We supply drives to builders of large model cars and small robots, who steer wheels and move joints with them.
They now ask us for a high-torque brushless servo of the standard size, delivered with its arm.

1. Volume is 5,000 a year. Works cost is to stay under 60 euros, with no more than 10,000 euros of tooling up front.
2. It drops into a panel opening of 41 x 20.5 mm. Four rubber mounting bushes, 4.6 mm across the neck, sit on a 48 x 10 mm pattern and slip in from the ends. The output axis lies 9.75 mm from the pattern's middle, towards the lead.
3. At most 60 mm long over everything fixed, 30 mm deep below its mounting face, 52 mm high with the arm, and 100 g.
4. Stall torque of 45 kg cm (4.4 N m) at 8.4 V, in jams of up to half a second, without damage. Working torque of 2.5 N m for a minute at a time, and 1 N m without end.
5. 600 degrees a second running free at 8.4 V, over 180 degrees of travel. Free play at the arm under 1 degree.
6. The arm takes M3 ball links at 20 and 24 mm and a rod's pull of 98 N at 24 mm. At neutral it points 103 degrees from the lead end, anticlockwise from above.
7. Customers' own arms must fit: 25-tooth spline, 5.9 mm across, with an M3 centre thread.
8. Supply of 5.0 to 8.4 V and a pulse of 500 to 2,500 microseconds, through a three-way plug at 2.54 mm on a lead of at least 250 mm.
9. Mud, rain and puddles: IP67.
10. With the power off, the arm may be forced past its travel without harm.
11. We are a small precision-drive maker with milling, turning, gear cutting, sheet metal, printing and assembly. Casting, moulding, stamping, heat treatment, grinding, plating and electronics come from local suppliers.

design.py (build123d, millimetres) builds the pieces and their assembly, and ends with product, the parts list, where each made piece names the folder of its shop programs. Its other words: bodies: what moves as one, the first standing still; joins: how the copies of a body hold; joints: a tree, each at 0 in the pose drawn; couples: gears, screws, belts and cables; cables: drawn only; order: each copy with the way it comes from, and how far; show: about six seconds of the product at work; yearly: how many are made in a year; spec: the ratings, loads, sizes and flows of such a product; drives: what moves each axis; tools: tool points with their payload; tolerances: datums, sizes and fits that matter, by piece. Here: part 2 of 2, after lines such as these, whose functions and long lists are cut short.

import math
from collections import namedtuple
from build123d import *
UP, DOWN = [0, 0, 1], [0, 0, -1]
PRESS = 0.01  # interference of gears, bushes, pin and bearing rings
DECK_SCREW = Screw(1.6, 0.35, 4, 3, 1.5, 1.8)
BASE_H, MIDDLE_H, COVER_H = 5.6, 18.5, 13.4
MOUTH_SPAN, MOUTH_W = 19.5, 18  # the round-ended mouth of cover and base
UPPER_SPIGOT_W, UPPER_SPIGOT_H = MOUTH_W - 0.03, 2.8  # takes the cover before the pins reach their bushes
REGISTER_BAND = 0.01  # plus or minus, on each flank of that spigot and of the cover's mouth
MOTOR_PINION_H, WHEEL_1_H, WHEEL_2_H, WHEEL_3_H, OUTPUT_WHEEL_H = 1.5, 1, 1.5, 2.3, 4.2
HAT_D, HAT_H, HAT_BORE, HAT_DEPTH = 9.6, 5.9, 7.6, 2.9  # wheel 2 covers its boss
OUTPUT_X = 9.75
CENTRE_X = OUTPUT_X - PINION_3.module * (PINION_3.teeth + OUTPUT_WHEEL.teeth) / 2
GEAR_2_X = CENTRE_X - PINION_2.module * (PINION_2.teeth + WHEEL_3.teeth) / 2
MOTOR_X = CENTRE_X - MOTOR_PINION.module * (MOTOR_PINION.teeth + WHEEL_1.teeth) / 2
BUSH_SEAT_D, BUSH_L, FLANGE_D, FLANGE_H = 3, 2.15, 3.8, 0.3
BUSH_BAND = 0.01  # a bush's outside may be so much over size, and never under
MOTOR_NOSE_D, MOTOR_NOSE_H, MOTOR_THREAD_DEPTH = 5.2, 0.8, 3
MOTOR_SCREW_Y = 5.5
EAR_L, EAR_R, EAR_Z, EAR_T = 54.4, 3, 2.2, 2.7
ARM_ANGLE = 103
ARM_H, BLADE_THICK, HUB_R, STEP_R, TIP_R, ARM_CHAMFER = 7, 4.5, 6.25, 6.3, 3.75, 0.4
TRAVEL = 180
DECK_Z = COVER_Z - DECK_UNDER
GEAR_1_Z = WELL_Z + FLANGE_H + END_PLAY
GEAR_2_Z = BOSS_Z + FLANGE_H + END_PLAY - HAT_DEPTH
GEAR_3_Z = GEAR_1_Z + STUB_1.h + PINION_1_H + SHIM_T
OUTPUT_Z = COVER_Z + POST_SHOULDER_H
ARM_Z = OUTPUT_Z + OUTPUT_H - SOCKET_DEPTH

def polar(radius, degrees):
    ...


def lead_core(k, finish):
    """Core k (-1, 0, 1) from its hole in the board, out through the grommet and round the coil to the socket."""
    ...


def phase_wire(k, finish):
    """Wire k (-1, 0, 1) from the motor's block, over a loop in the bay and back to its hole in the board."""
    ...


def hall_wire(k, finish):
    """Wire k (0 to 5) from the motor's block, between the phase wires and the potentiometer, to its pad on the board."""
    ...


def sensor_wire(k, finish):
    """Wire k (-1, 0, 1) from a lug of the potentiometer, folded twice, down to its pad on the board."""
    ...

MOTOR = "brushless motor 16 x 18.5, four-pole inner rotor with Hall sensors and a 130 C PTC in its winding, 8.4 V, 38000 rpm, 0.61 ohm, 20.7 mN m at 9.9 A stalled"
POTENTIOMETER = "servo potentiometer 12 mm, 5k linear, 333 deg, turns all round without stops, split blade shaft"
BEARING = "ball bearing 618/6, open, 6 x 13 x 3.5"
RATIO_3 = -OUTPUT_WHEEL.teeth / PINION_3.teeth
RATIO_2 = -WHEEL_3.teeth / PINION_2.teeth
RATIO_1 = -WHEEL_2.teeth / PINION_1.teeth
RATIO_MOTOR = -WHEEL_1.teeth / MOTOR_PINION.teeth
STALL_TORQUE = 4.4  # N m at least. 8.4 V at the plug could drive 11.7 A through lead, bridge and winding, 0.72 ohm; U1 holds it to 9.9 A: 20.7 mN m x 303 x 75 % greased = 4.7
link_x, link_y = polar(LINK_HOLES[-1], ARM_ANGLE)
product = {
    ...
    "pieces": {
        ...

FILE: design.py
        "Motor stator": {"bought": MOTOR, "material": "steel", "finish": "zinc steel", "grams": 17,
                         "threads": [{"male": False, "d": DECK_SCREW.d, "pitch": DECK_SCREW.pitch, "from": [0, y, 0], "to": [0, y, -MOTOR_THREAD_DEPTH]} for y in (-MOTOR_SCREW_Y, MOTOR_SCREW_Y)]},
        "Motor rotor": {"bought": MOTOR, "material": "steel", "finish": "steel", "grams": 3.7},
        "Potentiometer body": {"bought": POTENTIOMETER, "material": "PBT-GF30", "finish": "dark green plastic", "grams": 1},
        "Potentiometer shaft": {"bought": POTENTIOMETER, "material": "brass", "finish": "brass", "grams": 0.6},
        "Main bearing inner": {"bought": BEARING, "material": "bearing steel 100Cr6", "finish": "steel", "grams": 0.5},
        "Main bearing outer": {"bought": BEARING, "material": "bearing steel 100Cr6", "finish": "steel", "grams": 1.4},
        "Centre pin": {"bought": "precision pin 2 h3 x 15, 100Cr6, hardened and ground", "material": "hardened steel, 60 HRC", "finish": "steel", "grams": 0.37},
        "Shim": {"bought": "shim ring 2 x 3 x 0.2, steel", "material": "spring steel", "finish": "steel"},
        "Case seal": {"bought": "O-ring 29 x 0.6, NBR", "material": "rubber NBR", "finish": "black rubber", "grams": 0.03},
        "Shaft seal": {"bought": "ORING 6x0.6"},
        "Screw seal": {"bought": "ORING 2x0.5"},
        "Case screw": {"bought": "ISO4762 M2x28", "finish": "blackened steel"},
        "Pinch screw": {"bought": "ISO4762 M2.5x8", "finish": "blackened steel"},
        "Deck screw": {"bought": "ISO4762 M1.6x4", "finish": "blackened steel"},
        "Lead socket": {"bought": "JR servo plug, three socket contacts at 2.54 mm, on its 22 AWG lead", "material": "PA6", "finish": "black plastic", "grams": 0.6},
    },
    "bodies": {
        "case": ["Middle case-1"],
        "output": ["Output gear-1", "Main bearing outer-1", "Main bearing inner-2", "Potentiometer shaft-1", "Arm-1", "Pinch screw-1"],
        "gear 3": ["Wheel 3-1", "Pinion 3-1"],
        "gear 2": ["Wheel 2-1", "Pinion 2-1"],
        "gear 1": ["Wheel 1-1", "Pinion 1-1"],
        "rotor": ["Motor rotor-1", "Motor pinion-1"],
    },
    # All screws go in with thread locker, which is not listed
    "joins": [
        # Pressing closes the bore of a bush to the size of the centre pin
        ["Pin seat-1", "Middle case-1", "press"],
        ["Pin bush-1", "Middle case-1", "press"],
        ["Pin bush-2", "Gear cover-1", "press"],
        ["Pin bush-3", "Gear cover-1", "press"],
        ["Centre pin-1", "Pin seat-1", "press"],
        ["Motor pinion-1", "Motor rotor-1", "press"],
        # Gears 1 and 3 are pressed together soft and then hardened as one; their faces are ground after that.
        # Pinion 2 is hardened and ground by itself, and then pressed into the soft crown of its wheel. The teeth carry the torque
        ["Pinion 1-1", "Wheel 1-1", "press"],
        ["Pinion 2-1", "Wheel 2-1", "press"],
        ["Pinion 3-1", "Wheel 3-1", "press"],
        ["Main bearing outer-1", "Output gear-1", "press"],
        ["Main bearing outer-2", "Gear cover-1", "press"],
        ["Arm-1", "Output gear-1", "clamp"],
        ["Grommet-1", "Middle case-1", "snap"],
        ["Thermal pad-1", "Control board-1", "glue"],  # self-adhesive; the base is alike at both ends and fits either way round
    ],
    "joints": [
        {"name": "output", "type": "hinge", "on": "case", "moves": "output", "at": [OUTPUT_X, 0, OUTPUT_Z], "axis": UP, "range": [-TRAVEL / 2, TRAVEL / 2]},
        {"name": "gear 3", "type": "hinge", "on": "case", "moves": "gear 3", "at": [CENTRE_X, 0, GEAR_3_Z], "axis": UP},
        {"name": "gear 2", "type": "hinge", "on": "case", "moves": "gear 2", "at": [GEAR_2_X, 0, GEAR_2_Z + HAT_DEPTH], "axis": UP},
        {"name": "gear 1", "type": "hinge", "on": "case", "moves": "gear 1", "at": [CENTRE_X, 0, GEAR_1_Z], "axis": UP},
        {"name": "rotor", "type": "hinge", "on": "case", "moves": "rotor", "at": [MOTOR_X, 0, DECK_Z], "axis": UP},
    ],
    "couples": [
        {"follows": "gear 3", "drive": "output", "ratio": RATIO_3, "between": ["Pinion 3-1", "Output gear-1"]},
        {"follows": "gear 2", "drive": "gear 3", "ratio": RATIO_2, "between": ["Pinion 2-1", "Wheel 3-1"]},
        {"follows": "gear 1", "drive": "gear 2", "ratio": RATIO_1, "between": ["Pinion 1-1", "Wheel 2-1"]},
        {"follows": "rotor", "drive": "gear 1", "ratio": RATIO_MOTOR, "between": ["Motor pinion-1", "Wheel 1-1"]},
    ],
    # Rated is the working torque, as servos are sold: 5.3 A and 17 W, for a minute at a time. Without end the sealed case sheds 5 W,
    # which moves 1.3 N m and, with the friction of the gears on its side, holds the payload
    "drives": [{"joint": "output", "by": ["Motor stator-1", "Motor rotor-1"], "rated": 2.5, "peak": STALL_TORQUE, "speed": 600, "brake": False}],
    "tools": [{"on": "Arm-1", "at": [OUTPUT_X + link_x, link_y, ARM_Z + ARM_H], "payload_kg": 10}],
    # Supply rail: 5.0 to 8.4 V from the receiver, by the red and brown 22 AWG cores to J1; the orange core brings the pulse.
    # The plug (3 A a contact) sees 2.4 A while the working torque is held, and up to 9.9 A for 0.6 s at most in a start or a stall.
    # Logic rail: 3.3 V, 30 mA, from the regulator U2, for the controller U1, the Hall sensors and the potentiometer.
    # Motor: three phase wires at J2, from the half bridges Q1 to Q6 (12 A on a cold case) with their gate drivers U4 to U6; six wires at J3 for its Hall sensors and its PTC.
    # U1 reads the motor's current at the shunt R1, through the amplifier U7. It limits it to 9.9 A, cuts back to 5.3 A after 0.6 s without a Hall step, and eases
    # further as the heat adds up, so that a load is not let go; its program is not part of this design
    # Should that fail, the PTC in the winding (130 C) or the switch U3 beside the bridges (85 C) holds U1 in reset, and the low sides go off.
    # Potentiometer: three wires at J4, to an analogue input of U1. There is no brake and no stop button: cutting the supply stops the drive.
    "cables": [
        *[lead_core(k, f"{colour} plastic") for k, colour in ((-1, "brown"), (0, "red"), (1, "orange"))],
        *[phase_wire(k, f"{colour} plastic") for k, colour in ((-1, "yellow"), (0, "green"), (1, "blue"))],
        *[hall_wire(k, f"{colour} plastic") for k, colour in enumerate(("black", "brown", "red", "white", "grey", "orange"))],
        *[sensor_wire(k, f"{colour} plastic") for k, colour in ((-1, "red"), (0, "white"), (1, "black"))],
    ],
    # Lubricant: synthetic PAO gear grease with PTFE and EP additives, NLGI 2, -40 to 150 C, 0.6 g in all.
    # The centre pin, trunnions, bores, bushes, bearings, seals and all teeth are greased as they go in
    "order": [
        {"put": ["Middle case-1"]},
        {"put": ["Pin seat-1", "Pin bush-1"], "from": UP, "travel": 10},
        {"put": ["Centre pin-1"], "from": UP, "travel": 10},
        {"put": ["Case seal-1"], "from": UP, "travel": 18},
        {"put": ["Case seal-2"], "from": DOWN, "travel": 10},
        {"group": "motor", "steps": [{"put": ["Motor stator-1", "Motor rotor-1"]}, {"put": ["Motor pinion-1"], "from": UP, "travel": 6}]},
        {"put": ["@motor"], "from": DOWN, "travel": 30},
        {"put": ["Deck screw-1", "Deck screw-2"], "from": UP, "travel": 18},
        {"put": ["Potentiometer body-1", "Potentiometer shaft-1"], "from": DOWN, "travel": 32},
        {"put": ["Deck screw-3", "Deck screw-4"], "from": DOWN, "travel": 28},
        {"group": "gear 1", "steps": [{"put": ["Wheel 1-1"]}, {"put": ["Pinion 1-1"], "from": UP, "travel": 5}]},
        {"put": ["@gear 1"], "from": UP, "travel": 16},
        {"group": "gear 2", "steps": [{"put": ["Wheel 2-1"]}, {"put": ["Pinion 2-1"], "from": UP, "travel": 8}]},
        {"put": ["@gear 2"], "from": UP, "travel": 16},
        {"group": "output gear", "steps": [{"put": ["Output gear-1"]}, {"put": ["Main bearing inner-1", "Main bearing outer-1"], "from": DOWN, "travel": 6}]},
        {"put": ["@output gear"], "from": UP, "travel": 14},  # the sensor's blade and the slot both lie along the case
        {"put": ["Shim-1"], "from": UP, "travel": 22},
        {"group": "gear 3", "steps": [{"put": ["Wheel 3-1"]}, {"put": ["Pinion 3-1"], "from": DOWN, "travel": 6}]},
        {"put": ["@gear 3"], "from": UP, "travel": 26},
        {"group": "cover", "steps": [{"put": ["Gear cover-1"]}, {"put": ["Shaft seal-1"], "from": DOWN, "travel": 18}, {"put": ["Pin bush-2", "Pin bush-3"], "from": DOWN, "travel": 16},
                                     {"put": ["Main bearing inner-2", "Main bearing outer-2"], "from": DOWN, "travel": 16}]},
        {"put": ["@cover"], "from": UP, "travel": 24},  # led by the shaft in its bearing, then by the spigot, and only then onto the pins
        {"put": ["Grommet-1"], "from": [1, 0, 0], "travel": 12},  # empty and pinched flat, on wet sealant
        # The lead's bare end is threaded through the grommet, and all wires are soldered with the board outside the case; then the lead is drawn back on wet sealant
        {"put": ["Lead socket-1"], "from": UP, "travel": 10},
        {"put": ["Control board-1"], "from": DOWN, "travel": 10},
        {"put": ["Thermal pad-1"], "from": DOWN, "travel": 8},
        {"put": ["Base-1"], "from": DOWN, "travel": 10},
        {"put": [f"Screw seal-{k}" for k in range(1, 5)], "from": DOWN, "travel": 6},
        {"put": [f"Case screw-{k}" for k in range(1, 5)], "from": DOWN, "travel": 32},
        {"put": ["Arm-1"], "from": UP, "travel": 10},
        {"put": ["Pinch screw-1"], "from": [*polar(1, ARM_ANGLE + 90), 0], "travel": 14},
    ],
    "show": [
        {"move": {"output": TRAVEL / 2}, "seconds": 1.2},
        {"move": {"output": -TRAVEL / 2}, "seconds": 2},
        {"move": {"output": TRAVEL / 6}, "seconds": 1.2},
        {"move": {"output": -TRAVEL / 6}, "seconds": 0.8},
        {"move": {"output": 0}, "seconds": 0.8},
    ],
    # Held closer than usual: the spigot that sets the cover over the deck, and the press fits of bushes and motor pinion
    "tolerances": {
        "Middle case": {"features": [{"at": [0, side * UPPER_SPIGOT_W / 2, MIDDLE_H + UPPER_SPIGOT_H / 2], "place": REGISTER_BAND} for side in (-1, 1)]},
        "Gear cover": {"features": [{"at": [0, side * MOUTH_W / 2, UPPER_SPIGOT_H / 2], "place": REGISTER_BAND} for side in (-1, 1)]},
        "Motor pinion": {"features": [{"at": [0, 0, MOTOR_PINION_H / 2], "size": "JS7"}]},
        **{name: {"features": [{"at": [(BUSH_SEAT_D + PRESS) / 2, 0, -BUSH_L / 2], "size": [0, BUSH_BAND]}]} for name in ("Pin bush", "Pin seat")},
    },
    "spec": {
        "grams": 81,
        "size": [EAR_L, None, None],
        "volts": 8.4,
        "watts": 12.6,  # running free, at most; stalled it takes 71 W, for 0.6 s
        "ip": 67,
        "loads": [{"joint": "output", "newton_metres": STALL_TORQUE}],
    },
}
